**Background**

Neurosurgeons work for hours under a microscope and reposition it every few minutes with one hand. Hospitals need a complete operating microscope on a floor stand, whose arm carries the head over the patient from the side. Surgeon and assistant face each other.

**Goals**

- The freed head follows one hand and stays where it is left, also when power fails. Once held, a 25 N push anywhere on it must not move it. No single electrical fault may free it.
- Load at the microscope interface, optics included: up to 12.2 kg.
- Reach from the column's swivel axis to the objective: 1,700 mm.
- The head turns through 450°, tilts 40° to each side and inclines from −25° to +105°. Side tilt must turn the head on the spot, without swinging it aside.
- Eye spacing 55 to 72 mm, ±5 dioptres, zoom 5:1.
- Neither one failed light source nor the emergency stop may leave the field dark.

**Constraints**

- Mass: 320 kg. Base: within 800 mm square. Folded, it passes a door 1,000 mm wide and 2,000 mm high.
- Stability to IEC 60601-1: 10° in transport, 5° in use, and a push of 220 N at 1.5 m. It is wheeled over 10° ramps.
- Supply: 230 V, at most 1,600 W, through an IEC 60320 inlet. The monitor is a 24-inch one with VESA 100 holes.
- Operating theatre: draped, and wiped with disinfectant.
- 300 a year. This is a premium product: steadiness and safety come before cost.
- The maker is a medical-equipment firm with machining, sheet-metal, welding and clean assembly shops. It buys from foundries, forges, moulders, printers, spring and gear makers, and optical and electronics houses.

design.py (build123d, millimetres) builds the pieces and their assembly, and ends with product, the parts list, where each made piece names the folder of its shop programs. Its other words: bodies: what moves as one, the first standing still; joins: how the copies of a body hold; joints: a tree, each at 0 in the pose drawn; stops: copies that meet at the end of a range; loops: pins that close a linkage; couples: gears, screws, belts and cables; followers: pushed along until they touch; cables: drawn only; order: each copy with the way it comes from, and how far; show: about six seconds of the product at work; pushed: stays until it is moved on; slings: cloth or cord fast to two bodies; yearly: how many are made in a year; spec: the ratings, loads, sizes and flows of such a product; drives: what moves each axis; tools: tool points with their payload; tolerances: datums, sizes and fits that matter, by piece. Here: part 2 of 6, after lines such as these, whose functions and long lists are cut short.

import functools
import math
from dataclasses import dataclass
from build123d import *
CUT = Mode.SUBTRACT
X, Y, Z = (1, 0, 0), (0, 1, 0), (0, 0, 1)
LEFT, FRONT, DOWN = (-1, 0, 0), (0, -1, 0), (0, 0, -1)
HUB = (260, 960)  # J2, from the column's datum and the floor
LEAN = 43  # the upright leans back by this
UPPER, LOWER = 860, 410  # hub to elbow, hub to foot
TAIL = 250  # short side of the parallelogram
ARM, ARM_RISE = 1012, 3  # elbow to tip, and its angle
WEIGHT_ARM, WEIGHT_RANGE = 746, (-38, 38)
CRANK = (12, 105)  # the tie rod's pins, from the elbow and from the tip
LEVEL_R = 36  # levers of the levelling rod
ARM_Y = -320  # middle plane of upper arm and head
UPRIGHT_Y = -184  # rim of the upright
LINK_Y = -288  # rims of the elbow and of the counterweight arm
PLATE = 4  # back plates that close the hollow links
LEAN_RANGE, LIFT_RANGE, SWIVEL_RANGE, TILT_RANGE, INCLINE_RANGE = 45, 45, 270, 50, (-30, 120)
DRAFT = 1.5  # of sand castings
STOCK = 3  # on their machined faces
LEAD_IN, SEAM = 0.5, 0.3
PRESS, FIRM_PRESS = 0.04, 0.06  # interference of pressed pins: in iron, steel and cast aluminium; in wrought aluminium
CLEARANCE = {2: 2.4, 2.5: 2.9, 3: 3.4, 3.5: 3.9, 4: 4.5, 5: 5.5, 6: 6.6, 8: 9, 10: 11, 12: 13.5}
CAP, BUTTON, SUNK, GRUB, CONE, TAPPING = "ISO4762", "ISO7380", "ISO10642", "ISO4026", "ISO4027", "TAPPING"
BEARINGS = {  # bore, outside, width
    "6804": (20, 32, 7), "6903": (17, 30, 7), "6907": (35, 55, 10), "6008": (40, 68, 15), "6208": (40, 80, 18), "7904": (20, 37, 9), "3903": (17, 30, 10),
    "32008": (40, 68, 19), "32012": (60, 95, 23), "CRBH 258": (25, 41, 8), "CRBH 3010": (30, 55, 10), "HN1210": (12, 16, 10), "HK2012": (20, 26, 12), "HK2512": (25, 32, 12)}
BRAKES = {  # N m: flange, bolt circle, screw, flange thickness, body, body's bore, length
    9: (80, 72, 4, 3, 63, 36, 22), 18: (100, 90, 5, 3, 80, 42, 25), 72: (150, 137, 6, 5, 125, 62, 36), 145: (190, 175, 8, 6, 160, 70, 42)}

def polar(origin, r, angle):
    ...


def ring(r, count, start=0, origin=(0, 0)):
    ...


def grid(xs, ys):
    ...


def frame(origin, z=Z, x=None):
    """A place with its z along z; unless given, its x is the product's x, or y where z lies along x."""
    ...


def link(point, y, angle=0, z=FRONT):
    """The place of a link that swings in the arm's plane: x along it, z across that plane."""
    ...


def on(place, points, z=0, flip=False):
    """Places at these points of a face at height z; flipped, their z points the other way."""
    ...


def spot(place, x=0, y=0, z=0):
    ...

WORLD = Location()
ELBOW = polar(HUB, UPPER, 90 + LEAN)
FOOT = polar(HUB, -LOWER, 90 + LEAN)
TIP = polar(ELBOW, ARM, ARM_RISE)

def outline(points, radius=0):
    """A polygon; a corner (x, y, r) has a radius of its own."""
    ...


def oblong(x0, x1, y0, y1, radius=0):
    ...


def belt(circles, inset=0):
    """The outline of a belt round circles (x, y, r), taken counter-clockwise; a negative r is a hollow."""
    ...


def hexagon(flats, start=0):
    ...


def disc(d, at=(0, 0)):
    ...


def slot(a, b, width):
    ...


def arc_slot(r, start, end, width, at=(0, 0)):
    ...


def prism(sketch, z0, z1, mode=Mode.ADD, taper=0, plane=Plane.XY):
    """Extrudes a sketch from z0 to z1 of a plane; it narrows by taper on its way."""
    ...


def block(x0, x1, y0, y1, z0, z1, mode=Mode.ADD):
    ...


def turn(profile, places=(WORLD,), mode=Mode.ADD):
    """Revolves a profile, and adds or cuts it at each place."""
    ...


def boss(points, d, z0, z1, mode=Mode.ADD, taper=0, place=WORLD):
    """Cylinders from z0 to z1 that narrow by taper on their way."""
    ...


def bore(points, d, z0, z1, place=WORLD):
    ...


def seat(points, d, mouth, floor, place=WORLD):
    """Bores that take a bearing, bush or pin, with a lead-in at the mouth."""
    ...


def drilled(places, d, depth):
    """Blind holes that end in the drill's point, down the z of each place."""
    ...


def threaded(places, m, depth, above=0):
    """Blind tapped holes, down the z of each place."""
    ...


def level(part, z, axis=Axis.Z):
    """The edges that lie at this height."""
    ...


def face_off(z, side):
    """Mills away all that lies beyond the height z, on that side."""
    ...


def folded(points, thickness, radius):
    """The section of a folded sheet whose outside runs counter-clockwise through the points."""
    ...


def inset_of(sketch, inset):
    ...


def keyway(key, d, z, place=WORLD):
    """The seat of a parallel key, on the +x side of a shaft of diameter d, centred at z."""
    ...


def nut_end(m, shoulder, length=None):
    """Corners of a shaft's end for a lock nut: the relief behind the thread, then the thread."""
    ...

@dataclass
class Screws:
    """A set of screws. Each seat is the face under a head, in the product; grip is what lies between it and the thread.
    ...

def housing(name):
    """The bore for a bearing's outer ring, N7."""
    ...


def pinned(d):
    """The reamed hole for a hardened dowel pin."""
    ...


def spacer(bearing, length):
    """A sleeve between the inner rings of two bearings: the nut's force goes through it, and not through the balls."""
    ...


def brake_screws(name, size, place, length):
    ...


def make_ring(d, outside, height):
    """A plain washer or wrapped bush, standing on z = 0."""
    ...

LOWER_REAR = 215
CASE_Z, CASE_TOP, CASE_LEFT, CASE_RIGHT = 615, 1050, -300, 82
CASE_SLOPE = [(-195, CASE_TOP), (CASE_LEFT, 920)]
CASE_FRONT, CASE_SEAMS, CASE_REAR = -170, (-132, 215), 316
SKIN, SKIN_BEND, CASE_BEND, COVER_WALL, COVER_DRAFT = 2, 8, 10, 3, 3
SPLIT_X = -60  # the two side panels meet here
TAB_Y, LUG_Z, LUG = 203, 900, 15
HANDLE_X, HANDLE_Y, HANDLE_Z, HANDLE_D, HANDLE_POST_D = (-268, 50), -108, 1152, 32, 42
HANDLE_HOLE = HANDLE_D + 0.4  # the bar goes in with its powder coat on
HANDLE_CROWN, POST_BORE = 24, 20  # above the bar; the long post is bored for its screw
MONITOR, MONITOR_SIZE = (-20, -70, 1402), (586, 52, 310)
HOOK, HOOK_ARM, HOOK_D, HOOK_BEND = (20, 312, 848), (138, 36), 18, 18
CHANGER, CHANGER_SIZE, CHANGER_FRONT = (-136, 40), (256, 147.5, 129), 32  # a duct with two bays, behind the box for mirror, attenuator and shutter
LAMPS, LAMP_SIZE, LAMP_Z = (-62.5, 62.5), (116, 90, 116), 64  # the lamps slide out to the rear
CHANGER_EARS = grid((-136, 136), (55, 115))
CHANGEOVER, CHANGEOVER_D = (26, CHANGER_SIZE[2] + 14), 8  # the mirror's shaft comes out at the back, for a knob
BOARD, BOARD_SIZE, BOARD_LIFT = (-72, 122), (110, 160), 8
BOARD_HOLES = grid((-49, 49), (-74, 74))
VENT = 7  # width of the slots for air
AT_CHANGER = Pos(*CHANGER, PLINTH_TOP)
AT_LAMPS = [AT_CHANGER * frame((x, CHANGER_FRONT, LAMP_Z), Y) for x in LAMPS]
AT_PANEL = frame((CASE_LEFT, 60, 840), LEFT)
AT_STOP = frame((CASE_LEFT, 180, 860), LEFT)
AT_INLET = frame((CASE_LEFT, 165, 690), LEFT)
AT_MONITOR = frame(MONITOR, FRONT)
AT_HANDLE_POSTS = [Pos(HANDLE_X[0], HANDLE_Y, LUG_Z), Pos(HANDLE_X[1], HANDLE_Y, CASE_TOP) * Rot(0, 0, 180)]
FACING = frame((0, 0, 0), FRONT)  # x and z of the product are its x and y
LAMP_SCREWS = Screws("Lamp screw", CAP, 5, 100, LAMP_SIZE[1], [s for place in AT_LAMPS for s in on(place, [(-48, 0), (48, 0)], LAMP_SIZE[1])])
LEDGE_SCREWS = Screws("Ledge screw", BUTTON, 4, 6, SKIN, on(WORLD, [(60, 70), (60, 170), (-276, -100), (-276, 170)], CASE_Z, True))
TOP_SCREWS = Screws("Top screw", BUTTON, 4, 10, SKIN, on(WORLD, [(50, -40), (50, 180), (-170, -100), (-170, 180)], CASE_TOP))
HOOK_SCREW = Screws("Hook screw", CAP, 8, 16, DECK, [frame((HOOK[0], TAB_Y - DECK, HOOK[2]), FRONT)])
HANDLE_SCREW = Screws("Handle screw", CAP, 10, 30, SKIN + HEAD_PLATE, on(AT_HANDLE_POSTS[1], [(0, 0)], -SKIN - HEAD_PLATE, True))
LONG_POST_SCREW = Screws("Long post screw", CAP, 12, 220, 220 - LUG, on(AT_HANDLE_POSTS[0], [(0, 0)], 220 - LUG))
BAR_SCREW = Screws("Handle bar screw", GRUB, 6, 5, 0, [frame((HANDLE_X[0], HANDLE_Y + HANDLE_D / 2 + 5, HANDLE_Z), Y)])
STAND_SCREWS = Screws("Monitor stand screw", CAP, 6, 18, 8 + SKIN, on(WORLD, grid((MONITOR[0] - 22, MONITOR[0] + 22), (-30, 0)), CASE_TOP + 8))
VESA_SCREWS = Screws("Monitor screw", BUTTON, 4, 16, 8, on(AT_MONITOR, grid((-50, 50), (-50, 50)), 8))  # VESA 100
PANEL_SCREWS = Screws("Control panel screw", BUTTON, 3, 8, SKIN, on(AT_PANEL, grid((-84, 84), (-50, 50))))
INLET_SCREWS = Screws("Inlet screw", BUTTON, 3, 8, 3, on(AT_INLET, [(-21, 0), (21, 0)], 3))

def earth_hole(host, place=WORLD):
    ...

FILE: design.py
def make_left_panel():
    """It carries the control panel, the stop button and the mains inlet."""
    front, rear = CASE_SEAMS
    slope = (Vector(*CASE_SLOPE[0]) - Vector(*CASE_SLOPE[1])).normalized()
    on_slope = Plane((CASE_LEFT, 0, CASE_SLOPE[1][1]), (slope.X, 0, slope.Y), (-slope.Y, 0, slope.X))
    with BuildPart() as panel:
        prism(folded([(SPLIT_X - SEAM, CASE_TOP), *CASE_SLOPE, (CASE_LEFT, CASE_Z), (CASE_LEFT + 34, CASE_Z)], SKIN, CASE_BEND), -rear, -front, plane=Plane.XZ)
        block(CASE_LEFT + SKIN + CASE_BEND + 0.5, 0, 180, rear + 1, CASE_Z - 1, CASE_Z + 4, CUT)
        prism(oblong(14, 88, front - 30, HANDLE_Y + HANDLE_POST_D / 2 + 1, 16), -4, 1, CUT, plane=on_slope)
        prism(oblong(-75, 75, -48, 48, 3), -4, 1, CUT, plane=Plane(AT_PANEL))
        prism(oblong(-14.5, 14.5, -30, 30, 1), -4, 1, CUT, plane=Plane(AT_INLET))
        bore([(0, 0)], 22.3, -4, 1, AT_STOP)
        for screws in (LEDGE_SCREWS, TOP_SCREWS):
            screws.clear(only=slice(2, 4))
        PANEL_SCREWS.clear()
        INLET_SCREWS.clinch()
        for z in range(650, 750, 16):  # air inlet for the supplies
            prism(slot((-100, z), (70, z), VENT), CASE_LEFT, CASE_LEFT + SKIN, CUT, plane=Plane.YZ)
        earth_hole("Left panel-1")
    return panel.part


def make_long_handle_post():
    """One screw draws it down on the frame, whichever way its cross hole points; the bar passes through it."""
    bar, head = HANDLE_Z - LUG_Z, LONG_POST_SCREW.grip
    top, hole = bar + HANDLE_CROWN, CLEARANCE[LONG_POST_SCREW.m]
    with BuildPart() as post:
        turn([(hole, 0), (HANDLE_POST_D, 0, 0.5), (HANDLE_POST_D, top, -10), (POST_BORE, top), (POST_BORE, head), (hole, head)])
        bore([(0, bar)], HANDLE_HOLE, -HANDLE_POST_D, HANDLE_POST_D, Plane.YZ.location)
        bore([(0, 0)], BAR_SCREW.m, -10, 1, BAR_SCREW.within(AT_HANDLE_POSTS[0])[0])
    return post.part


def make_short_handle_post():
    top = HANDLE_Z - CASE_TOP
    with BuildPart() as post:
        turn([(0, 0), (HANDLE_POST_D, 0, 0.5), (HANDLE_POST_D, top + HANDLE_CROWN, -10), (0, top + HANDLE_CROWN)])
        bore([(0, top)], HANDLE_HOLE, 2, HANDLE_POST_D, Plane.YZ.location)
        HANDLE_SCREW.tap(AT_HANDLE_POSTS[1])
    return post.part


def make_handle_bar():
    with BuildPart() as bar:
        boss([(0, 0)], HANDLE_D, 0, HANDLE_X[1] - 2 - HANDLE_X[0] + HANDLE_POST_D / 2)
    return bar.part


def make_hook():
    x, y, z = HOOK
    with BuildPart() as hook:
        with BuildLine() as path:
            FilletPolyline((x, TAB_Y, z), (x, y, z), (x + HOOK_ARM[0], y, z), (x + HOOK_ARM[0], y, z + HOOK_ARM[1]), radius=HOOK_BEND)
        sweep(Plane((x, TAB_Y, z), z_dir=Y) * disc(HOOK_D), path.line)
        HOOK_SCREW.tap()
    return hook.part


def make_monitor_stand():
    x, y, z = MONITOR
    wings = [(-34, -120), (-68, -150), (-84, -130), (-60, -50), (-64, 50), (-86, 104), (-70, 118), (-20, 78)]
    with BuildPart() as stand:
        prism(folded([(y - 8, z + 130), (y - 8, CASE_TOP), (y + 86, CASE_TOP)], 8, 14), x - 90, x + 90, plane=Plane.YZ)
        prism(outline([(-34, -500, 0), *wings, *[(-u, v) for u, v in wings[::-1]], (34, -500, 0)], 5), -100, 20, Mode.INTERSECT, plane=Plane(AT_MONITOR))
        STAND_SCREWS.clear()
        VESA_SCREWS.clear()
    return stand.part


def make_monitor():
    width, depth, height = MONITOR_SIZE
    with BuildPart() as monitor:
        prism(oblong(-width / 2, width / 2, -height / 2, height / 2, 8), -depth, -18)
        prism(oblong(-width / 2, width / 2 - 14, 18 - height / 2, height / 2, 10), -18, 0)
        fillet(level(monitor, 0), 7)
        with Locations(*[(-12, 12 * k - 100, 0) for k in range(21)]):
            Box(width - 64, 4.5, 16, mode=CUT)
        block(-58, 58, -58, 58, -10, 0)
        bore(grid((-50, 50), (-50, 50)), 4, -10, 0)
        prism(oblong(18 - width / 2, width / 2 - 18, 16 - height / 2, height / 2 - 16), -depth, 1.5 - depth, CUT)
    return monitor.part


def make_screen():
    width, depth, height = MONITOR_SIZE
    with BuildPart() as screen:
        block(18 - width / 2, width / 2 - 18, 16 - height / 2, height / 2 - 16, 0.5 - depth, 1.5 - depth)
    return screen.part


@functools.cache
def make_unit(size, m):
    """A boxed unit that stands on two ears."""
    width, depth, height = size
    with BuildPart() as unit:
        prism(oblong(-width / 2, width / 2, -depth / 2, depth / 2, 3), 0, height)
        prism(slot((0, -depth / 2 - 8), (0, depth / 2 + 8), 14), 0, 3)
        bore([(0, -depth / 2 - 8), (0, depth / 2 + 8)], CLEARANCE[m], 0, 3)
        with Locations(*[(0, y, height) for y in range(-40, 41, 10)]):
            Box(width - 20, 4, 4, mode=CUT)
    return unit.part


def make_lamp_changer():
    """Each fan closes one bay, and draws its air through the windows in the front and the lamp's fins."""
    width, depth, height = CHANGER_SIZE
    with BuildPart() as changer:
        block(-width / 2, width / 2, 0, depth, 0, height)
        for left, right in zip(CHANGER_EARS[:2], CHANGER_EARS[2:]):
            prism(slot(left, right, 14), 0, 3)
        bore(CHANGER_EARS, CLEARANCE[5], 0, 3)
        for x in LAMPS:
            block(x - LAMP_SIZE[0] / 2 - 0.5, x + LAMP_SIZE[0] / 2 + 0.5, CHANGER_FRONT, depth, LAMP_Z - LAMP_SIZE[2] / 2, LAMP_Z + LAMP_SIZE[2] / 2 + 1, CUT)
            for z in (LAMP_Z - 54, LAMP_Z + 18):
                block(x - 54, x + 54, 0, CHANGER_FRONT, z, z + 36, CUT)
        boss([(0, CHANGER_FRONT / 2)], 20, height, height + 10)
        block(CHANGEOVER[0] - 11, CHANGEOVER[0] + 11, 4, depth - 20, height, CHANGEOVER[1] + 10)
        boss([CHANGEOVER], CHANGEOVER_D, CHANGER[1] - LOWER_REAR - 14, 20 - depth, place=Plane.XZ.location)
        for place in LAMP_SCREWS.within(AT_CHANGER):
            bore([(0, 0)], LAMP_SCREWS.m, -LAMP_SCREWS.grip, -LAMP_SCREWS.length - 3, place)
    return changer.part


def make_changeover_knob():
    with BuildPart() as knob:
        turn([(CHANGEOVER_D - PRESS, 1), (32, 1), (32, 5), (26, 7), (24, 19, -2), (0, 19), (0, 14), (CHANGEOVER_D - PRESS, 14)])
    return knob.part


@functools.cache
def make_lamp_module():
    width, depth, height = LAMP_SIZE
    with BuildPart() as lamp:
        prism(oblong(-width / 2, width / 2, -height / 2, height / 2, 2), 0, depth)
        with Locations(*[(x, y, depth / 2) for x, y in grid(range(-48, 49, 12), (-36, 36))]):
            Box(8, 34, depth, mode=CUT)
        block(-30, 30, -5, 5, depth, depth + 12)
        LAMP_SCREWS.clear(AT_LAMPS[0], only=slice(2))
    return lamp.part


@functools.cache
def make_fan():
    with BuildPart() as fan:
        prism(oblong(-60, 60, -60, 60, 6), 0, 25)
        bore([(0, 0)], 114, 0, 25)
        boss([(0, 0)], 44, 2, 23)
        with Locations((0, 0, 12)), PolarLocations(39, 7):
            Box(38, 22, 2, rotation=(35, 0, 0))
        bore(grid((-52.5, 52.5), (-52.5, 52.5)), 4, 0, 12)
    return fan.part


def make_control_panel():
    with BuildPart() as panel:
        prism(oblong(-90, 90, -56, 56, 4), -SKIN - 18, -SKIN)
        prism(oblong(-74.5, 74.5, -47.5, 47.5, 3), -SKIN, 1)
        boss([(-52, 28), (-24, 28)], 16, 1, 13)
        bore(grid((-84, 84), (-50, 50)), 3, -SKIN - 8, -SKIN)
    return panel.part


def make_stop_button():
    with BuildPart() as button:
        turn([(0, -44), (22, -44), (22, 0), (29, 0), (29, 6), (18, 6), (18, 14), (38, 14), (38, 24, -6), (0, 24)])
    return button.part


def make_inlet():
    """IEC 60320 C20, with its switch and fuse drawer."""
    with BuildPart() as inlet:
        prism(oblong(-14.3, 14.3, -29.8, 29.8, 1), -34, 0)
        prism(oblong(-26, 26, -33, 33, 4), 0, 3)
        prism(oblong(-11, 11, -2, 27, 3), -14, 3, CUT)
        block(-10, 10, -26, -14, 3, 6)
        bore([(-21, 0), (21, 0)], 3.4, 0, 3)
    return inlet.part


def make_grommet(opening, hole, wall=SKIN):
    with BuildPart() as grommet:
        turn([(opening, 1.5), (hole + 4, 1.5, 0.5), (hole + 4, 0), (hole, 0), (hole, -wall), (hole + 1.6, -wall), (hole, -wall - 2), (opening, -wall - 2)])
    return grommet.part


def bare_board(size, holes):
    with BuildPart() as board:
        block(-size[0] / 2, size[0] / 2, -size[1] / 2, size[1] / 2, 0, 1.6)
        bore(holes, 3.2, 0, 1.6)
    return board.part


def make_control_board():
    return bare_board(BOARD_SIZE, BOARD_HOLES)


# ================================================================ hub bracket and J2
BRACKET_Y, BRACKET_DEPTH, BRACKET_R, BRACKET_WALL = -165, 151, 122, 9
BRACKET_ROOT = (CASE_RIGHT + 2, 746, 1022)  # x, bottom and top where it meets the case
BRACKET_NOTCH, BRACKET_CABLES = (744, 1026), (-40, 930)
TONGUE = (15, 45)  # front and back of the tongue that is bolted to the post
J2_SEAT = 73  # seat of the brake
LEAN_STOP_R, LEAN_STOP_D, LEAN_POCKET = 46, 16, 11  # J2's stop pin runs in a pocket of the anchor ring
LEAN_PAD, LEAN_PAD_R = (18, 25, 10), 43  # a pad at each end of it takes the floating arm's 8 J in 6 degrees
LEAN_PAD_ANGLE = LEAN_RANGE + math.degrees(math.asin((LEAN_PAD[1] + LEAN_STOP_D) / 2 / LEAN_STOP_R))
BUFFER_TRAVEL = 6  # degrees that the links have free beyond J2's range
STOP_D, STOP_PLAY = 10, 1  # J3's stop pin, and the room on each side of a pin in a laser-cut slot
LEVEL_PIN, LEVEL_THICK = 12, 14  # pins of the levelling rod, and what holds them

AT_BRACKET = link(HUB, BRACKET_Y, 180, Y)  # x toward the column, y up, z to the rear
AT_J2_BRAKE = AT_BRACKET * Pos(0, 0, J2_SEAT)
AT_ANCHOR = link(HUB, BRACKET_Y)
LEAN_PADS = [Rot(0, 0, 180 + side * LEAN_PAD_ANGLE) * Pos(LEAN_PAD_R, 0, LEVEL_THICK - LEAN_POCKET) for side in (1, -1)]
BRACKET_LUGS = [*(polar((0, 0), BRACKET_R - 11, a) for a in (100, 170, 240)), (162, 48), (162, -192), (60, -142)]

BRACKET_SCREWS = Screws("Bracket screw", CAP, 10, 45, TONGUE[1] - TONGUE[0], on(FACING, grid((-105, -45), (775, 880, 985)), -BRACKET_Y - TONGUE[0]))
BRACKET_PLATE_SCREWS = Screws("Bracket plate screw", SUNK, 4, 12, PLATE, on(AT_BRACKET, BRACKET_LUGS, BRACKET_DEPTH + PLATE))
ANCHOR_SCREWS = Screws("Anchor screw", SUNK, 6, 25, LEVEL_THICK, on(AT_ANCHOR, [polar((0, 0), 52, a) for a in range(-76, 77, 38)], LEVEL_THICK))
J2_BRAKE_SCREWS = brake_screws("Main brake screw", 145, AT_J2_BRAKE, 20)


def bracket_outline(inset=0):
    x, bottom, top = HUB[0] - BRACKET_ROOT[0], BRACKET_ROOT[1] - HUB[1], BRACKET_ROOT[2] - HUB[1]
    return belt([(x - 18, top - 16, 18), (0, 0, BRACKET_R), (x - 18, bottom + 24, 18)], inset)


@functools.cache
def bracket_skin():
    x, bottom, top = HUB[0] - BRACKET_ROOT[0], BRACKET_ROOT[1] - HUB[1], BRACKET_ROOT[2] - HUB[1]
    with BuildPart() as skin:
        prism(bracket_outline(), TONGUE[0] - STOCK, -STOCK, taper=DRAFT)
        fillet(level(skin, -STOCK), 8)
        prism(bracket_outline(), TONGUE[0] - STOCK, BRACKET_DEPTH + STOCK, taper=1)
        prism(oblong(x - 12, HUB[0] + 128, bottom + 10, top - 8, 8), TONGUE[0] - STOCK, TONGUE[1] + STOCK, taper=DRAFT)
    return skin.part


@functools.cache
def bracket_room(full=0):
    rim = BRACKET_DEPTH + STOCK
    with BuildPart() as room:
        prism(bracket_outline(BRACKET_WALL), rim + 1, 10, taper=1)
        fillet(level(room, 10), 5)
        boss([(0, 0)], 120, 9, J2_SEAT + STOCK, CUT, DRAFT)
        boss(ring(BRAKES[145][1] / 2, 4, 45), 30, 9, J2_SEAT + STOCK, CUT, DRAFT)
        boss(BRACKET_LUGS, 21 + full, 9, rim + 2, CUT, 1)
        boss([(0, 0)], 72, J2_SEAT + STOCK + 1, -STOCK, taper=DRAFT)
    return room.part


def make_hub_bracket():
    x = HUB[0] - BRACKET_ROOT[0]
    with BuildPart() as bracket:
        add(bracket_skin())
        add(bracket_room(), mode=CUT)
        face_off(0, -1)
        face_off(BRACKET_DEPTH, 1)
        for z0, z1 in ((0, TONGUE[0]), (TONGUE[1], 60)):
            block(x + 30, 500, -300, 200, z0, z1, CUT)
        bore([(0, 0)], 202, J2_SEAT, J2_SEAT + STOCK + 1)
        seat([(0, 0)], housing("6208"), 0, J2_SEAT)
        bore([(BRACKET_CABLES[1] - HUB[1], BRACKET_CABLES[0] - BRACKET_Y)], 24, x - 20, x + 1, Plane.YZ.location)
        BRACKET_SCREWS.clear(AT_BRACKET)
        for screws in (BRACKET_PLATE_SCREWS, ANCHOR_SCREWS, J2_BRAKE_SCREWS):
            screws.tap(AT_BRACKET)
    return bracket.part


def make_bracket_plate():
    with BuildPart() as plate:
        prism(bracket_outline(2.5), BRACKET_DEPTH, BRACKET_DEPTH + PLATE)
        BRACKET_PLATE_SCREWS.clear(AT_BRACKET)
    return plate.part


def make_bearing_spacer():
    with BuildPart() as spacer:
        turn([(68, 0), (79.8, 0, 0.5), (79.8, J2_SEAT - 36, 0.5), (68, J2_SEAT - 36)])
    return spacer.part


def make_main_spacer():
    return spacer("6208", J2_SEAT - 2 * BEARINGS["6208"][2])

def make_anchor_ring():
    """It shuts in the front bearing, and carries the pin of the levelling rod and the pads of J2's stop."""
    width, length = LEAN_PAD[0] / 2 + 1.5, LEAN_PAD[1] / 2
    with BuildPart() as anchor:
        turn([(50, 0.5), (56, 0.5), (57, 0), (122, 0, 0.5), (122, LEVEL_THICK, 0.5), (50, LEVEL_THICK, 0.5)])
        bore([(LEVEL_R, 0)], pinned(LEVEL_PIN), 0, LEVEL_THICK)
        prism(arc_slot(LEAN_STOP_R, 180 - LEAN_RANGE - 14, 180 + LEAN_RANGE + 14, LEAN_STOP_D + 4), LEVEL_THICK - LEAN_POCKET, LEVEL_THICK, CUT)
        for place in LEAN_PADS:
            prism(oblong(-width, width, -length, length, 3.2), 0, LEAN_POCKET, CUT, plane=Plane(place))
        ANCHOR_SCREWS.clear(AT_ANCHOR)
    return anchor.part


def make_lean_pad():
    width, length, height = LEAN_PAD
    with BuildPart() as pad:
        prism(oblong(-width / 2, width / 2, -length / 2, length / 2, 2), 0, height)
    return pad.part


# ================================================================ upright
UPRIGHT_DEPTH, UPRIGHT_WALL, UPRIGHT_FLOOR = 96, 6, 7
TOP_R, WAIST_R, FOOT_R = 54, 75, 97  # half widths at the elbow, the hub and the foot
SLEEVE_Z, SLEEVE_LENGTH = 68, 50  # the foot's bearing sleeve reaches into the counterweight arm
LEVEL_ROD_THICK, LEVEL_PIN_LENGTH = 15, 35
ANCHOR_ACCESS, ANCHOR_ACCESS_D = polar((0, 0), LEVEL_R, -90 - LEAN), 19  # in the folded pose the anchor pin's screw goes in here, under the hub cap
AXLE_Z, AXLE_NOSE, LEVER_Z = 70, 36, LEVEL_ROD_THICK + 1  # from the rim: the elbow axle's flange, and the levelling lever
CABLE_R, ELBOW_CABLE_R, FOOT_STOP_R = 59, 47, 78
PLATE_SEAMS = (-180, 250)  # the two ends of the back plate come off for service
FOOT_WEIGHTS, FOOT_WEIGHT_THICK, FOOT_WEIGHT_END = 4, 15, -282  # J2 asks for more counterweight than J3: the rest lies round the foot's brake

AT_UPRIGHT = link(HUB, UPRIGHT_Y, 90 + LEAN)
AT_MAIN_SHAFT = AT_UPRIGHT * Pos(0, 0, UPRIGHT_DEPTH) * Rot(180, 0, 0)
AT_HUB_CAP = AT_UPRIGHT * Pos(0, 0, UPRIGHT_DEPTH)
AT_AXLE = AT_UPRIGHT * Pos(UPPER, 0, AXLE_Z)
AT_SLEEVE = AT_UPRIGHT * Pos(-LOWER, 0, SLEEVE_Z) * Rot(180, 0, 0)
AT_LEVEL_ROD = link(polar(HUB, LEVEL_R, 0), UPRIGHT_Y - 0.5, 90 + LEAN)
AT_LEVER = link(ELBOW, UPRIGHT_Y - LEVER_Z)
UPRIGHT_LUGS = [*((x, side * y) for x, y in ((-270, 66), (-90, 66), (170, 63), (480, 56)) for side in (1, -1)), (720, 50), (UPPER + 47, 0), (-LOWER - 64, 64), (-LOWER - 64, -64)]
MAIN_SHAFT_SEAT = UPRIGHT_DEPTH + BRACKET_Y - UPRIGHT_Y  # from its flange to the front bearing
AXLE_SEAT = UPRIGHT_Y - LINK_Y - AXLE_Z  # from its flange to the rear bearing
ELBOW_DEPTH, ELBOW_SPAN = 70, 58
TIE_Y = -375.5  # front of the crank and of the end link's lug
CRANK_THICK = 16
THRUST_WASHER, END_PLAY = 1.5, 0.1  # of the crank shaft
CRANK_SHIM = 0.6  # behind the crank; it is peeled to suit the measured stack, and sets that play
AXLE_END = LINK_Y - TIE_Y - CRANK_THICK - CRANK_SHIM - THRUST_WASHER - END_PLAY + AXLE_SEAT
NUT_SHIM = 0.5  # a nut or a catch washer bears on the inner ring alone, and stands this far off the outer one
CRANK_SHAFT_END = UPRIGHT_Y - LEVER_Z - TIE_Y - 0.3
LEVER_AF, CRANK_AF = 19, 17  # hexagons on the ends of the crank shaft

UPRIGHT_SCREWS = Screws("Upright plate screw", SUNK, 4, 12, PLATE, on(AT_UPRIGHT, UPRIGHT_LUGS, -PLATE, True))
MAIN_SHAFT_SCREWS = Screws("Main shaft screw", CAP, 8, 30, 12, on(AT_UPRIGHT, ring(37, 6, 60 - LEAN), UPRIGHT_DEPTH + 12))
ANCHOR_PIN_SCREW = Screws("Anchor pin screw", BUTTON, 6, 10, 1.6, on(AT_ANCHOR, [(LEVEL_R, 0)], LEVEL_PIN_LENGTH + 1.6))
HUB_CAP_SCREWS = Screws("Hub cap screw", GRUB, 5, 25, 0, [AT_HUB_CAP * Rot(0, 0, a) * frame((48 + 25, 0, 6), X) for a in (90 - LEAN, 270 - LEAN)])
AXLE_SCREWS = Screws("Axle screw", CAP, 6, 20, 8, on(AT_AXLE, ring(27, 4, 45), -8, True))
FOOT_WEIGHT_SCREWS = Screws("Foot weight screw", BUTTON, 6, 70, PLATE + FOOT_WEIGHTS * FOOT_WEIGHT_THICK, on(AT_UPRIGHT, [(-LOWER - 81, 0), (-315, 40), (-315, -40)], -PLATE, True))
J3_BRAKE_SCREWS = Screws("Foot brake screw", CAP, 6, 25, 15, on(AT_SLEEVE, ring(BRAKES[72][1] / 2, 4, 45), BRAKES[72][3]))


def upright_outline(inset=0):
    neck = [(-LOWER + 130, side * 175, -100) for side in (1, -1)]
    return belt([(UPPER, 0, TOP_R), (0, WAIST_R - 20, 20), neck[0], (-LOWER, 0, FOOT_R), neck[1], (0, 20.5 - WAIST_R, 20.5)], inset)


@functools.cache
def upright_skin():
    with BuildPart() as skin:
        prism(upright_outline(), -STOCK, UPRIGHT_DEPTH + STOCK, taper=1)
        fillet(level(skin, UPRIGHT_DEPTH + STOCK), 19)
    return skin.part


@functools.cache
def upright_room():
    """A deep channel, open toward the column, with a boss for each of the three joints."""
    floor = UPRIGHT_DEPTH - UPRIGHT_FLOOR
    with BuildPart() as room:
        prism(upright_outline(UPRIGHT_WALL), -STOCK - 1, floor, taper=1)
        fillet(level(room, floor), 11)
        boss(UPRIGHT_LUGS, 17, floor + 1, -STOCK - 2, CUT, 1)
        boss([(0, 0)], 98, floor + 1, UPRIGHT_DEPTH - 30, CUT, DRAFT)
        prism(slot((0, LEAN_STOP_R), (0, WAIST_R), 32), floor + 1, -STOCK - 2, CUT, 1)
        boss([(UPPER, 0)], 72, floor + 1, AXLE_Z - STOCK, CUT, DRAFT)
        boss([(-LOWER, 0)], 184, floor + 1, SLEEVE_Z + 10 - STOCK, CUT, DRAFT)
        for x, d in ((0, 40), (-LOWER, 80), (UPPER, 32)):
            boss([(x, 0)], d, 60, UPRIGHT_DEPTH + STOCK, taper=DRAFT)
    return room.part


def make_upright():
    front = UPRIGHT_DEPTH
    with BuildPart() as upright:
        add(upright_skin())
        add(upright_room(), mode=CUT)
        face_off(0, -1)
        face_off(front, 1)
        bore([(UPPER, 0)], 74, 60, AXLE_Z)
        bore([(-LOWER, 0)], 153, 60, SLEEVE_Z + 10)
        seat([(0, 0)], 48.1, front, 0)
        seat([(UPPER, 0)], 40.1, AXLE_Z, front)
        seat([(-LOWER, 0)], 88.1, SLEEVE_Z + 10, front)
        bore([(CABLE_R, 0), (-CABLE_R, 0), (UPPER - ELBOW_CABLE_R, 0)], 17, 0, front)
        bore([ANCHOR_ACCESS], ANCHOR_ACCESS_D, UPRIGHT_DEPTH - 30, front)
        drilled(on(WORLD, [(0, LEAN_STOP_R)], 0, True), pinned(LEAN_STOP_D), 26)
        drilled(on(WORLD, [(-LOWER - FOOT_STOP_R, 0)], front), pinned(STOP_D), 13)
        drilled(on(WORLD, [(FOOT_LOCK_R - LOWER, 0)], front), FOOT_LOCK_D, 10)  # for the foot lock screw
        for screws in (UPRIGHT_SCREWS, MAIN_SHAFT_SCREWS, AXLE_SCREWS, J3_BRAKE_SCREWS):
            screws.tap(AT_UPRIGHT)
    return upright.part


def back_plate(x0, x1):
    prism(upright_outline() & oblong(x0, x1, -150, 150), -PLATE, 0)
    UPRIGHT_SCREWS.clear(AT_UPRIGHT)


def make_upright_plate():
    """It closes the channel at the hub."""
    sweep_angle = LEAN_RANGE + BUFFER_TRAVEL
    with BuildPart() as plate:
        back_plate(*PLATE_SEAMS)
        bore([(0, 0)], 50, -PLATE, 0)
        bore([(0, LEAN_STOP_R)], LEAN_STOP_D + STOP_PLAY, -PLATE, 0)
        prism(arc_slot(LEVEL_R, -90 - sweep_angle, -90 + sweep_angle, LEVEL_PIN + 3 * STOP_PLAY), -PLATE, 0, CUT)
    return plate.part


def make_foot_cover():
    with BuildPart() as cover:
        back_plate(-2 * LOWER, PLATE_SEAMS[0] - SEAM)
        FOOT_WEIGHT_SCREWS.clear(AT_UPRIGHT)
    return cover.part


@functools.cache
def make_foot_weight():
    """A horseshoe: the cables pass between its legs."""
    with BuildPart() as plate:
        prism(upright_outline(UPRIGHT_WALL + 3) & oblong(-2 * LOWER, FOOT_WEIGHT_END, -150, 150), 0, FOOT_WEIGHT_THICK)
        bore([(-LOWER, 0)], BRAKES[72][4] + 4, 0, FOOT_WEIGHT_THICK)
        for angle in range(45, 360, 90):  # room for the heads of the brake's screws
            prism(slot(*(polar((-LOWER, 0), r, angle) for r in (50, BRAKES[72][1] / 2)), 13), 0, FOOT_WEIGHT_THICK, CUT)
        block(-LOWER, 0, -9, 9, 0, FOOT_WEIGHT_THICK, CUT)
        bore(UPRIGHT_LUGS[-2:], 21, 0, FOOT_WEIGHT_THICK)
        bore([spot(s)[:2] for s in FOOT_WEIGHT_SCREWS.within(AT_UPRIGHT)], CLEARANCE[FOOT_WEIGHT_SCREWS.m], 0, FOOT_WEIGHT_THICK)
    return plate.part


def make_top_cover():
    with BuildPart() as cover:
        back_plate(PLATE_SEAMS[1] + SEAM, 2 * UPPER)
    return cover.part


def make_main_shaft():
    brake = MAIN_SHAFT_SEAT + J2_SEAT
    end = brake + BRAKES[145][6]
    with BuildPart() as shaft:
        turn([(22, -12, 2), (96, -12, 0.5), (96, 0, 0.5), (48, 0), (48, MAIN_SHAFT_SEAT, 0.5), (40, MAIN_SHAFT_SEAT), (40, end - 0.5, 0.5), *nut_end(35, end), (22, end + 9, 1)])
        keyway("12x8", 40, brake + 20)
        bore([ANCHOR_ACCESS], ANCHOR_ACCESS_D, 0, 12, AT_MAIN_SHAFT.inverse() * AT_HUB_CAP)
        MAIN_SHAFT_SCREWS.clear(AT_MAIN_SHAFT)
    return shaft.part


def make_hub_cap():
    with BuildPart() as cap:
        turn([(134, 0, 0.5), (152, 0, 0.5), (152, 50, -7), (126, 50), (126, 59, -5), (0, 59), (0, 54), (116, 54), (116, 45), (134, 45)])
        turn([(0, 4), (HUB_CAP_SCREWS.m, 4), (HUB_CAP_SCREWS.m, -8), (0, -8)], HUB_CAP_SCREWS.within(AT_HUB_CAP), CUT)
    return cap.part


def make_elbow_axle():
    """Hollow: the crank shaft runs in two needle bearings in it."""
    end, cup, rear_cup = AXLE_SEAT + ELBOW_SPAN, housing("HK2012"), housing("HK2512")
    with BuildPart() as axle:
        turn([(rear_cup, -AXLE_NOSE, 0.5), (41, -AXLE_NOSE, 0.5), (41, -8), (68, -8, 0.5), (68, 0, 0.5), (40, 0), (40, AXLE_SEAT, 0.5), (35 + PRESS / 4, AXLE_SEAT), (35 + PRESS / 4, end - 0.5, 0.5),
              *nut_end(35, end, AXLE_END - end), (cup, AXLE_END, 0.5), (cup, AXLE_END - 12.5), (25, AXLE_END - 12.5), (25, 14.5 - AXLE_NOSE), (27, 14.5 - AXLE_NOSE), (27, 12.5 - AXLE_NOSE), (rear_cup, 12.5 - AXLE_NOSE)])
        AXLE_SCREWS.clear(AT_AXLE)
    return axle.part


def make_foot_sleeve():
    d = housing("6008")
    with BuildPart() as sleeve:
        turn([(d, 0, 0.5), (152, 0, 0.5), (152, -10, 0.5), (88, -10), (88, -SLEEVE_LENGTH, 0.5), (d, -SLEEVE_LENGTH, 0.5), (d, 15 - SLEEVE_LENGTH), (60, 15 - SLEEVE_LENGTH), (60, -15), (d, -15)])
        J3_BRAKE_SCREWS.clear(AT_SLEEVE)
    return sleeve.part


def make_foot_spacer():
    return spacer("6008", SLEEVE_LENGTH - 2 * BEARINGS["6008"][2])


def make_levelling_rod():
    """It ties the crank to the frame, and is cranked to pass the main shaft."""
    shaft = polar((0, 0), LEVEL_R, 90 - LEAN_RANGE - BUFFER_TRAVEL)
    with BuildPart() as rod:
        prism(belt([(0, 0, 11), (26, -13, 11), (70, -13, 11), (150, -109, -100), (UPPER, 0, 11), (150, -21, 30), (*shaft, -24.9)]), 0, LEVEL_ROD_THICK)
        bore([(0, 0), (UPPER, 0)], housing("HN1210"), 0, LEVEL_ROD_THICK)
    return rod.part


def make_levelling_lever():
    with BuildPart() as lever:
        prism(belt([(0, 0, 18), (LEVEL_R, 0, 10.5)]), 0, LEVEL_THICK)
        prism(hexagon(LEVER_AF), 0, LEVEL_THICK, CUT)
        bore([(LEVEL_R, 0)], pinned(LEVEL_PIN), 0, LEVEL_THICK)
    return lever.part


def make_crank_shaft():
    """It holds the end link upright against a hand's push on the head and against the lift buffer, 150 N m. Needles run on its hardened journals; lever and crank are pressed on."""
    collar, crank, end = AXLE_Z - AXLE_NOSE - THRUST_WASHER - LEVER_Z, CRANK_SHAFT_END + 0.3 - CRANK_THICK, CRANK_SHAFT_END
    with BuildPart() as shaft:
        turn([(0, 0), (21.4, 0, 0.3), (21.4, LEVEL_THICK), (34, LEVEL_THICK), (34, collar), (25, collar), (25, collar + 14.5), (24, collar + 15.5),
              (24, crank - 17), (20, crank - 15), (20, crank), (19.2, crank), (19.2, end, 0.3), (0, end)])
        prism(disc(38) - hexagon(LEVER_AF + PRESS), 0, LEVEL_THICK, CUT)
        prism(disc(30) - hexagon(CRANK_AF + FIRM_PRESS), crank, end, CUT)
        threaded([Pos(0, 0, end)], 6, 15)
    return shaft.part


# ================================================================ counterweight arm and J3
BEAM, BEAM_DEPTH, BEAM_END, BULKHEAD = 53, 77, -700, 54  # half width, depth, end, and the wall that guides the weight
HOUSING_R, HOUSING_END, HOUSING_DEPTH, PAD_INSET = 100, -206, 106, 27
FOOT_FLANGE_Z, SCREW_Z, GUIDE_Y = 36, 39, 34
DRUM_D, DRUM_Z, DISCS = 240, (-18, 90), (32, 70)
CHANNEL_X, WEIGHT_STOP = -9, 106  # floor of the drum's channel and its stop pin
WEIGHT_PITCH = 2
TRIM_D, TRIM_THICK, TRIM_Z, TRIMS = 184, 10, 12, 3  # discs under the cap, none to seven; each balances J2 for 0.6 kg on the head, and the motor then balances J3
TRIM_CUT = 16  # the tip lies above the arm's line, so that the weight's mass lies below its own: the discs end this far above their stud
TRIM_STUD_LENGTH, TRIM_PIN, TRIM_PIN_D = 100, (0, -55), 10  # the stud passes the lock nut over seven discs, and a pin keeps them from turning
BALLAST_EDGE, BALLAST_R, BALLAST_THICK, BALLASTS = 61, 114, 20, 5  # for the same reason steel fills the lower of the drum's two pockets
BALLAST_Z = DRUM_Z[1] - BALLASTS * BALLAST_THICK
ROD_PIN, ROD_COLLAR = 24, 21  # the back plates shut the rod's pins in
FOOT_LOCK_R, FOOT_LOCK_D, FOOT_LOCK_Z = 65, 13, 42  # a set screw in this arm locks J3 in the folded pose, before the head comes off
FOOT_LOCK = polar((0, 0), FOOT_LOCK_R, 90 + LEAN)
VENTS, VENT_D = grid([-636], (-30, -10, 10, 30)), 5.5  # of the motor's bay, under the weight

AT_LOWER = link(FOOT, LINK_Y)
AT_FOOT_SHAFT = AT_LOWER * Pos(0, 0, FOOT_FLANGE_Z) * Rot(180, 0, 0)
AT_DRUM = AT_LOWER * Pos(-WEIGHT_ARM, 0, 0)
AT_DISC = AT_DRUM * Pos(0, 0, DRUM_Z[1])
AT_WEIGHT_CAP = AT_DISC * Pos(0, 0, DISCS[0])
AT_WEIGHT_MOTOR = AT_LOWER * frame((BEAM_END + BULKHEAD, 0, SCREW_Z), LEFT)
AT_WEIGHT_NUT = AT_DRUM * frame((CHANNEL_X, 0, SCREW_Z), LEFT)
AT_GUIDES = [AT_DRUM * frame((CHANNEL_X - 50, y, SCREW_Z), X) for y in (-GUIDE_Y, GUIDE_Y)]
AT_GUIDE_BUSHES = [AT_LOWER * frame((BEAM_END, y, SCREW_Z), X) for y in (-GUIDE_Y, GUIDE_Y)]
LOWER_LUGS = [*grid((-530, -330), (-45, 45)), (-150, 57), (-150, -57), polar((0, 0), 92, 60), polar((0, 0), 92, -15)]
FOOT_SHAFT_SEAT = FOOT_FLANGE_Z - (SLEEVE_Z + SLEEVE_LENGTH + LINK_Y - UPRIGHT_Y)

LOWER_SCREWS = Screws("Weight arm plate screw", SUNK, 4, 12, PLATE, on(AT_LOWER, LOWER_LUGS, -PLATE, True))
FOOT_SHAFT_SCREWS = Screws("Foot shaft screw", CAP, 8, 25, 12, on(AT_FOOT_SHAFT, [polar((0, 0), 37, a) for a in range(-120, 121, 48)], 12))
# Drawn back, as in use; a nylon patch on its thread keeps it there, in place of thread locker. Turned in by 19, it enters the upright
FOOT_LOCK_SCREW = Screws("Foot lock screw", GRUB, 12, 40, 0, on(AT_LOWER, [FOOT_LOCK], FOOT_LOCK_Z))
WEIGHT_MOTOR_SCREWS = Screws("Weight motor screw", CAP, 4, 60, BULKHEAD, on(AT_WEIGHT_MOTOR, ring(16, 4, 45), BULKHEAD))
DISC_SCREWS = Screws("Disc screw", CAP, 8, 120, DRUM_Z[1] - DRUM_Z[0], on(AT_DRUM, ring(106, 2, 70), DRUM_Z[0], True))
WEIGHT_CAP_SCREWS = Screws("Weight cap screw", CAP, 8, 160, DISC_SCREWS.grip + DISCS[0], on(AT_DRUM, ring(106, 2, 110), DRUM_Z[0], True))


def housing_outline(inset=0):
    return belt([(0, 0, HOUSING_R), (HOUSING_END - 12, 0, BEAM - 6)], inset)


def lower_outline(inset=0):
    waist = [(HOUSING_END, side * (BEAM + 100), -100) for side in (1, -1)]
    return belt([(0, 0, HOUSING_R), waist[0], (BEAM_END + 5, BEAM - 9, 9), (BEAM_END + 5, 9 - BEAM, 9), waist[1]], inset)


@functools.cache
def lower_skin():
    """A beam that widens into the foot's housing, with a coved pad on it."""
    with BuildPart() as pad:
        prism(housing_outline(5), BEAM_DEPTH - 6, BEAM_DEPTH)
        prism(housing_outline(PAD_INSET), BEAM_DEPTH, HOUSING_DEPTH, taper=8)
        fillet(level(pad, HOUSING_DEPTH), 3)
        fillet([e for e in level(pad, BEAM_DEPTH) if e not in pad.faces().filter_by(Plane.XY).sort_by(Axis.Z)[1].outer_wire().edges()], 24)
        prism(oblong(HOUSING_END, 150, -150, 150), 0, 150, Mode.INTERSECT, taper=3)
    with BuildPart() as skin:
        prism(lower_outline(), -STOCK, BEAM_DEPTH, taper=1)
        fillet(level(skin, BEAM_DEPTH), 2)
        add(pad.part)
    return skin.part


@functools.cache
def lower_room():
    """The motor's bay and the cable's way; toward the foot the walls are thick, since that mass balances J2."""
    rim = -STOCK - 1
    with BuildPart() as room:
        prism(oblong(BEAM_END + BULKHEAD + STOCK, -345, 7 - BEAM, BEAM - 7, 6), rim, BEAM_DEPTH - 7, taper=1)
        boss(LOWER_LUGS[:2], 16, BEAM_DEPTH, rim - 1, CUT, 1)
        prism(oblong(-360, -150, -15, 15, 8), rim, BEAM_DEPTH - 20, taper=1)
        block(-TAIL - 22, -TAIL + 22, -40, 40, rim - 1, 36, CUT)
        prism(belt([(0, 0, 20), (-170, 0, 15)]), rim, HOUSING_DEPTH - 20, taper=1)
        boss([(0, 0)], 100 - 2 * STOCK, rim, FOOT_FLANGE_Z - STOCK, taper=DRAFT)
    return room.part


def make_weight_arm():
    """Cast in iron: with the drum it is the counterweight of J2."""
    with BuildPart() as arm:
        add(lower_skin())
        add(lower_room(), mode=CUT)
        face_off(0, -1)
        block(BEAM_END - 10, BEAM_END, -60, 60, 0, 100, CUT)
        bore([(0, 0)], 100, 0, FOOT_FLANGE_Z)
        bore([(0, 0)], 44.1, FOOT_FLANGE_Z, FOOT_FLANGE_Z + 6)
        prism(oblong(BEAM_END + BULKHEAD, -600, -30, 30, 8.5), 0, SCREW_Z + 22, CUT)
        drilled([Pos(-TAIL, 0, 0) * Rot(180, 0, 0)], ROD_PIN, 27)
        for y, d in ((-GUIDE_Y, 23), (0, 18.5), (GUIDE_Y, 23)):
            bore([(y, SCREW_Z)], d, BEAM_END, BEAM_END + BULKHEAD + 14, Plane.YZ.location)
        bore(VENTS, VENT_D, BEAM_DEPTH - 10, BEAM_DEPTH)
        bore([FOOT_LOCK], FOOT_LOCK_D, FOOT_LOCK_Z, HOUSING_DEPTH)
        FOOT_LOCK_SCREW.tap(AT_LOWER, FOOT_LOCK_Z + 1)
        WEIGHT_MOTOR_SCREWS.clear(AT_LOWER)
        LOWER_SCREWS.tap(AT_LOWER)
        FOOT_SHAFT_SCREWS.tap(AT_LOWER)
    return arm.part


def make_weight_arm_plate():
    """The ends of its slots are the stops of J3 and of the weight; their sides stand clear of the pins."""
    travel, swing = WEIGHT_RANGE[1] - STOP_PLAY, LIFT_RANGE - math.degrees(STOP_PLAY / FOOT_STOP_R)
    with BuildPart() as plate:
        prism(lower_outline(0.5), -PLATE, 0)
        block(BEAM_END - 10, BEAM_END, -60, 60, -PLATE, 0, CUT)
        prism(slot(*((WEIGHT_STOP - WEIGHT_ARM + end, 0) for end in (travel, -travel)), 8 + 2 * STOP_PLAY), -PLATE, 0, CUT)
        bore([(0, 0)], 92, -PLATE, 0)
        bore([FOOT_LOCK], FOOT_LOCK_D + 1, -PLATE, 0)
        bore([(-TAIL, 0)], ROD_COLLAR + 1, -PLATE, 0)
        prism(arc_slot(FOOT_STOP_R, -90 - swing, -90 + swing, STOP_D + 2 * STOP_PLAY), -PLATE, 0, CUT)
        LOWER_SCREWS.clear(AT_LOWER)
    return plate.part


def make_foot_shaft():
    brake = FOOT_SHAFT_SEAT + SLEEVE_LENGTH
    end = brake + BRAKES[72][6]
    with BuildPart() as shaft:
        turn([(18, -5, 1), (44, -5, 0.5), (44, 0), (96, 0, 0.5), (96, 12, 0.5), (48, 12), (48, FOOT_SHAFT_SEAT, 0.5), (40, FOOT_SHAFT_SEAT), (40, end - 0.5, 0.5), *nut_end(35, end), (18, end + 9, 1)])
        keyway("12x8", 40, brake + 18)
        FOOT_SHAFT_SCREWS.clear(AT_FOOT_SHAFT)
    return shaft.part


def ballast_outline(inset=0):
    with BuildSketch() as segment:
        Circle(BALLAST_R - inset)
        with Locations((0, -BALLAST_EDGE - inset)):
            Rectangle(2 * BALLAST_R, BALLAST_R, align=(Align.CENTER, Align.MAX), mode=Mode.INTERSECT)
        fillet(segment.vertices(), 11 - inset)
    return segment.sketch


def make_ballast_plate():
    with BuildPart() as plate:
        prism(ballast_outline(0.3), 0, BALLAST_THICK)
        for screws in (DISC_SCREWS, WEIGHT_CAP_SCREWS):
            for x, y, _ in (spot(s) for s in screws.within(AT_DRUM)):
                if y < 0:
                    prism(slot((x, y), (1.2 * x, 1.2 * y), 10), 0, BALLAST_THICK, CUT)
    return plate.part


def make_weight_drum():
    """The carriage of the weight: its channel slides over the beam's end."""
    with BuildPart() as drum:
        turn([(0, DRUM_Z[0]), (DRUM_D, DRUM_Z[0], -4), (DRUM_D, DRUM_Z[1], 1.5), (0, DRUM_Z[1])])
        prism(oblong(CHANNEL_X, 160, -BEAM - 2, BEAM + 2, 11), -PLATE - 2, DRUM_Z[1], CUT)
        for angle in (0, 180):
            prism(Rot(0, 0, angle) * ballast_outline(), BALLAST_Z, DRUM_Z[1], CUT)
        drilled([frame((CHANNEL_X, y, SCREW_Z), X) for y in (-GUIDE_Y, GUIDE_Y)], 19.95, 52)
        drilled([frame((CHANNEL_X, 0, SCREW_Z), X)], 25, 32)
        drilled([frame((CHANNEL_X, 0, SCREW_Z), X)], 18, 102)
        bore([(WEIGHT_STOP, 0)], pinned(8), DRUM_Z[0], 0)
        for screws in (DISC_SCREWS, WEIGHT_CAP_SCREWS):
            screws.clear(AT_DRUM)
    return drum.part


def make_weight_disc():
    with BuildPart() as weight:
        turn([(12, 0), (DRUM_D, 0, 1.5), (DRUM_D, DISCS[0], 1.5), (TRIM_D + 2, DISCS[0], 1), (TRIM_D + 2, TRIM_Z), (12, TRIM_Z)])
        bore([TRIM_PIN], pinned(TRIM_PIN_D), 0, TRIM_Z)
        DISC_SCREWS.tap(AT_DISC)
        WEIGHT_CAP_SCREWS.clear(AT_DISC)
    return weight.part


def make_trim_disc():
    with BuildPart() as trim:
        turn([(13, 0), (TRIM_D, 0), (TRIM_D, TRIM_THICK), (13, TRIM_THICK)])
        block(-TRIM_D, TRIM_D, TRIM_CUT, TRIM_D, 0, TRIM_THICK, CUT)
        bore([TRIM_PIN], TRIM_PIN_D + 1, 0, TRIM_THICK)
    return trim.part


def make_weight_cap():
    """Hollow: it comes off for the trim discs."""
    with BuildPart() as cap:
        turn([(0, DISCS[1] - 0.5), (48, DISCS[1] - 0.5), (57, DISCS[1] - 5), (DRUM_D - 50, DISCS[1] - 5, -2), (DRUM_D - 50, 0, 0.5), (DRUM_D, 0, 1.5), (DRUM_D, DISCS[1], -4), (DRUM_D - 20, DISCS[1]), (DRUM_D - 20, DISCS[1] + 2, 1), (0, DISCS[1] + 2)])
        WEIGHT_CAP_SCREWS.tap(AT_WEIGHT_CAP)
    return cap.part


def make_cap_handle():
    with BuildPart() as handle:
        prism(oblong(-58, 58, -158, -90, 9), 14, 60)
        bore([(0, 0)], DRUM_D, 0, 70)
        prism(oblong(-70, 70, -170, -100) - oblong(-57, 57, -157, -90, 8), 48, 60, CUT)
    return handle.part


def make_weight_motor():
    with BuildPart() as motor:
        turn([(0, -122), (38, -122, 1), (38, -104), (42, -104), (42, 0, 0.5), (16.2, 0), (16.2, -8), (0, -8)])
        bore(ring(16, 4, 45), 4, -8, 0)
    return motor.part


def make_weight_screw():
    with BuildPart() as screw:
        turn([(0, -7.9), (16, -7.9), (16, 170, 1), (0, 170)])
    return screw.part


def make_weight_nut():
    with BuildPart() as nut:
        turn([(16, 0), (25 + FIRM_PRESS, 0, 0.5), (25 + FIRM_PRESS, 30, 0.5), (16, 30)])
    return nut.part


# ================================================================ rear rod
ROD_D, ROD_WALL, ROD_Y = 38, 2, 32
PIN_FILLET = 0.25  # at the shoulders of a link's pin: it lies within the bearing's chamfer
EYE_GAP, EYE_SPAN = 6, 50  # from a link's rim to the eye, and over its two bearings
LOW_EYE, TOP_EYE = (80, 77, 35), (46, 58, 20)  # diameter, length, flat
PLUG_HEAD, PLUG_SPIGOT = 3, (10, 5)  # the rod is welded in a jig, with the two eyes parallel
ROD_LENGTH = UPPER + LOWER - LOW_EYE[2] - TOP_EYE[2] - 2 * PLUG_HEAD

AT_LOW_EYE = link(polar(FOOT, TAIL, 180), LINK_Y + EYE_GAP, 90 + LEAN, Y)
AT_TOP_EYE = link(polar(ELBOW, TAIL, 180), LINK_Y + EYE_GAP, LEAN - 90, Y)
AT_EYES = [AT_LOW_EYE, AT_TOP_EYE]
AT_PLUGS = [place * frame((eye[2], 0, ROD_Y), X) for place, eye in zip(AT_EYES, (LOW_EYE, TOP_EYE))]
EYE_SCREWS = Screws("Eye screw", BUTTON, 6, 14, 2.8, [place * Pos(0, 0, EYE_SPAN + 2.5) for place in AT_EYES])


def rod_eye(d, length, flat):
    bearing = housing("6903")
    with BuildPart() as eye:
        turn([(bearing, 0, 0.5), (d, 0, 1), (d, length, -3), (bearing, length, 0.5), (bearing, EYE_SPAN - 7), (24, EYE_SPAN - 7), (24, 7), (bearing, 7)])
        block(flat, d, -d, d, ROD_Y - 19.5, ROD_Y + 19.5, CUT)
        bore([(0, ROD_Y)], PLUG_SPIGOT[0] + 0.2, 0, flat, Plane.YZ.location)
    return eye.part


def make_lower_eye():
    return rod_eye(*LOW_EYE)


def make_upper_eye():
    return rod_eye(*TOP_EYE)


@functools.cache
def make_eye_spacer():
    return spacer("6903", EYE_SPAN - 2 * BEARINGS["6903"][2])


def make_rod_plug():
    d, length = PLUG_SPIGOT
    with BuildPart() as plug:
        turn([(0, -length), (d, -length, 0.5), (d, 0), (ROD_D, 0, 0.5), (ROD_D, PLUG_HEAD), (ROD_D - 2 * ROD_WALL - 0.1, PLUG_HEAD), (ROD_D - 2 * ROD_WALL - 0.1, 25, 1), (0, 25)])
    return plug.part


def make_rear_rod():
    with BuildPart() as rod:
        add(make_ring(ROD_D - 2 * ROD_WALL, ROD_D, ROD_LENGTH))
    return rod.part


def link_pin(press, collar, gap, journal, span, flange=0):
    """A pin that is pressed into a link, with a collar, and a seat for two bearings and their spacer, which a screw M6 clamps. A flange stands off the outer ring."""
    catch = [(collar, -3), (flange, -3), (flange, -NUT_SHIM), (collar, -NUT_SHIM)] if flange else []
    with BuildPart() as pin:
        turn([(0, -gap - 26), (press, -gap - 26, 1), (press, -gap, -PIN_FILLET), (collar, -gap), *catch, (collar, 0), (journal, 0, -PIN_FILLET), (journal, span - 0.3, 0.5), (0, span - 0.3)])
        threaded([Pos(0, 0, span - 0.3)], 6, 14)
    return pin.part


def make_rod_pin():
    return link_pin(ROD_PIN + PRESS, ROD_COLLAR, EYE_GAP, 17, EYE_SPAN)


# ================================================================ elbow, upper arm and tie rod
ELBOW_R, ELBOW_WALL, ELBOW_MID = 80, 7, LINK_Y - ARM_Y
TUBE_D, TUBE_WALL, TUBE_R, TUBE_GRIP = 65, 3, 1630, 45
TUBE_START, TUBE_ANGLES = (124, 98), (15, -11.5)  # mouth of the elbow's socket, and the slopes of the tube's ends
TUBE_END = polar(TUBE_START, 2 * TUBE_R * math.sin(math.radians(TUBE_ANGLES[0] - TUBE_ANGLES[1]) / 2), sum(TUBE_ANGLES) / 2)
ELBOW_COLLAR, TIP_COLLAR, TIP_R, TIP_HALF = 76, 81, 38, 40
ELBOW_STOCK = ELBOW_COLLAR / 2 - ELBOW_MID  # on the rim, which is cast level with the collar
TIE_D, TIE_WALL, TIE_ANGLE, TIE_END, TIE_STRAIGHT = 22, 5, 14.5, 6, 50
TIE_R = (ARM / 2 - TIE_STRAIGHT * math.cos(math.radians(TIE_ANGLE))) / math.sin(math.radians(TIE_ANGLE))
TIE_Z = 14.5  # the tie rod's plane, before the crank
PITCH_RANGE = (-45, 13)  # of the upper arm; the buffer gives 4 more, and above 18 the weight would come down on the base
LIFT_STOP_R, LIFT_PIN_D, LIFT_SLOT = 48, 12, 8  # a pin on the elbow runs in a slot in the crank's back
BUFFER_D, BUFFER_LENGTH, ELBOW_FLOOR = 32, 60, 7  # it stands in a long polyurethane bush, which takes the floating arm's 6 J at 150 N m
LIFT_STOP_ANGLE = math.degrees(math.atan2(CRANK[1], CRANK[0])) - sum(PITCH_RANGE) / 2
LIFT_STOP = polar((0, 0), LIFT_STOP_R, LIFT_STOP_ANGLE)
TUBE_PIN, TUBE_PIN_Z = 8, (-10, -22)  # two dowels clock the tube in each socket and hold it there; their holes are reamed through socket and tube together

AT_ELBOW = link(ELBOW, LINK_Y)
AT_TUBE = link(ELBOW, ARM_Y)
AT_TIP = link(TIP, ARM_Y)
AT_CRANK = link(ELBOW, TIE_Y)
ELBOW_MOUTH = Pos(*TUBE_START, ELBOW_MID) * Rot(0, 0, TUBE_ANGLES[0]) * Plane.YZ.location
TIP_MOUTH = AT_TIP.inverse() * AT_TUBE * Pos(*TUBE_END) * Rot(0, 0, 180 + TUBE_ANGLES[1]) * Plane.YZ.location
TIE_PINS = [(p[0] + CRANK[0], p[1] + CRANK[1]) for p in (ELBOW, TIP)]
AT_TIE_PIVOTS = [link(p, TIE_Y, ARM_RISE + a) for p, a in zip(TIE_PINS, (TIE_ANGLE, 180 - TIE_ANGLE))]
AT_TIE_ROD = link(TIE_PINS[0], TIE_Y - TIE_Z, ARM_RISE)
ELBOW_LUGS = [(-205, -24), (-186, 56), (-105, -27), (-98, 96), (28, 94), (71, 6)]
AT_TUBE_PINS = [mouth * frame((0, TUBE_WALL + 2 - TUBE_D / 2, z), FRONT) for mouth in (AT_ELBOW * ELBOW_MOUTH, AT_TIP * TIP_MOUTH) for z in TUBE_PIN_Z]

ELBOW_SCREWS = Screws("Elbow plate screw", SUNK, 4, 12, PLATE, on(AT_ELBOW, ELBOW_LUGS, -PLATE, True))
TIE_SCREWS = Screws("Tie rod screw", BUTTON, 5, 10, 2.3, [place * Pos(0, 0, -12) * Rot(180, 0, 0) for place in AT_TIE_PIVOTS])


def elbow_outline(inset=0):
    return belt([(0, 0, ELBOW_R), (42, 82, 22), (-66, 201, -100), (-106, 81, 25), (-184, 40, 30), (-TAIL + 2, -3, 28), (-108, -62, -28)], inset)


def collar(d, neck, depth):
    """The socket for the tube; its mouth is cast as a cone, and faced."""
    return [(0, STOCK), (TUBE_D - 6, STOCK), (d - 6, 0), (d, -2, -3), (d, -24, -8), (neck, -34), (neck, -depth), (0, -depth)]


def tube_seat(mouth):
    bore([(0, 0)], 90, 0, 10, mouth)
    seat([(0, 0)], TUBE_D + 0.2, 0, -TUBE_GRIP, mouth)


def tube_pin_holes(place, only=slice(None)):
    turn([(0, -1), (pinned(TUBE_PIN), -1), (pinned(TUBE_PIN), 15), (0, 15)], [place.inverse() * pin for pin in AT_TUBE_PINS[only]], CUT)

@functools.cache
def elbow_skin():
    with BuildPart() as skin:
        prism(elbow_outline(), ELBOW_MID, ELBOW_DEPTH, taper=1)
        fillet(level(skin, ELBOW_DEPTH), 8)
        prism(elbow_outline(), ELBOW_MID, -ELBOW_STOCK, taper=1)
        turn(collar(ELBOW_COLLAR, 73, 52), [ELBOW_MOUTH])
        loft([Plane(ELBOW_MOUTH).offset(z) * oblong(x0, x1, -y, y, r) for z, x0, x1, y, r in ((-36, -35, 35, 35, 34), (-58, -48, 38, 32, 24), (-84, -72, 34, 30, 12))])
    return skin.part


@functools.cache
def elbow_room():
    rim, floor = -ELBOW_STOCK - 1, ELBOW_DEPTH - ELBOW_FLOOR
    with BuildPart() as room:
        prism(elbow_outline(ELBOW_WALL), rim, floor, taper=1)
        fillet(level(room, floor), 5)
        for points, d in ((ELBOW_LUGS, 16), ([(0, 0)], 76), ([(-TAIL, 0)], 48)):
            boss(points, d, floor + 1, rim - 1, CUT, 1)
        boss([LIFT_STOP], BUFFER_D + 14, floor + 1, rim - 1, CUT, 1)
        boss([LIFT_STOP], BUFFER_D - 4, rim, floor - 2, taper=1)
        boss([(0, 0)], 42, rim, ELBOW_DEPTH, taper=1)
        turn([(0, 30), (TUBE_D - 7, 30), (TUBE_D - 7, -TUBE_GRIP + 3), (40, -TUBE_GRIP - 10), (40, -105), (0, -105)], [ELBOW_MOUTH])
    return room.part


def make_elbow():
    with BuildPart() as elbow:
        add(elbow_skin())
        add(elbow_room(), mode=CUT)
        prism(inset_of(elbow_outline(), -1.5), -10, 0, CUT)
        bore([(0, 0)], 47, 0, ELBOW_DEPTH)
        seat([(0, 0)], housing("6907"), 0, 10)
        seat([(0, 0)], housing("6907"), ELBOW_DEPTH, ELBOW_SPAN - 10)
        drilled([Pos(-TAIL, 0, 0) * Rot(180, 0, 0)], ROD_PIN, 27)
        tube_seat(ELBOW_MOUTH)
        tube_pin_holes(AT_ELBOW, slice(2))
        seat([LIFT_STOP], BUFFER_D, 0, ELBOW_DEPTH - ELBOW_FLOOR)
        bore([LIFT_STOP], LIFT_PIN_D + 8, 0, ELBOW_DEPTH)
        ELBOW_SCREWS.tap(AT_ELBOW)
    return elbow.part


def make_elbow_spacer():
    return spacer("6907", ELBOW_SPAN - 2 * BEARINGS["6907"][2])


def make_elbow_plate():
    with BuildPart() as plate:
        prism(elbow_outline(0.6), -PLATE, 0)
        bore([(0, 0)], 58, -PLATE, 0)
        bore([(-TAIL, 0)], ROD_COLLAR + 1, -PLATE, 0)
        prism(arc_slot(ELBOW_CABLE_R, -90 - LIFT_RANGE, -90 + LIFT_RANGE, 18), -PLATE, 0, CUT)
        ELBOW_SCREWS.clear(AT_ELBOW)
    return plate.part


def bowed_tube(start, angles, radius, straight, d, wall):
    """A tube that leaves start at the first angle and is rolled to the second, with a straight at each end."""
    first = polar(start, straight, angles[0])
    centre = polar(first, radius, angles[0] - 90)
    last = polar(centre, radius, angles[1] + 90)
    with BuildPart() as tube:
        with BuildLine() as path:
            Line(start, first)
            RadiusArc(first, last, radius)
            Line(last, polar(last, straight, angles[1]))
        sweep(Plane((*start, 0), z_dir=(*polar((0, 0), 1, angles[0]), 0)) * Face(Wire.make_circle(d / 2), [Wire.make_circle(d / 2 - wall)]), path.line)
    return tube.part


def make_upper_arm():
    with BuildPart() as arm:
        add(bowed_tube(polar(TUBE_START, -TUBE_GRIP, TUBE_ANGLES[0]), TUBE_ANGLES, TUBE_R, TUBE_GRIP, TUBE_D, TUBE_WALL))
        tube_pin_holes(AT_TUBE)
    return arm.part


@functools.cache
def tip_skin():
    shape = belt([(0, 0, TIP_R), (*spot(TIP_MOUTH, z=-72)[:2], 35)])
    with BuildPart() as skin:
        for side in (1, -1):
            prism(shape, 0, side * (TIP_HALF - 3), taper=DRAFT)
            fillet(level(skin, side * (TIP_HALF - 3)), 14)
            boss([(0, 0)], 46, side * 30, side * (TIP_HALF + STOCK), taper=DRAFT)
        turn(collar(TIP_COLLAR, 75, 70), [TIP_MOUTH])
    return skin.part
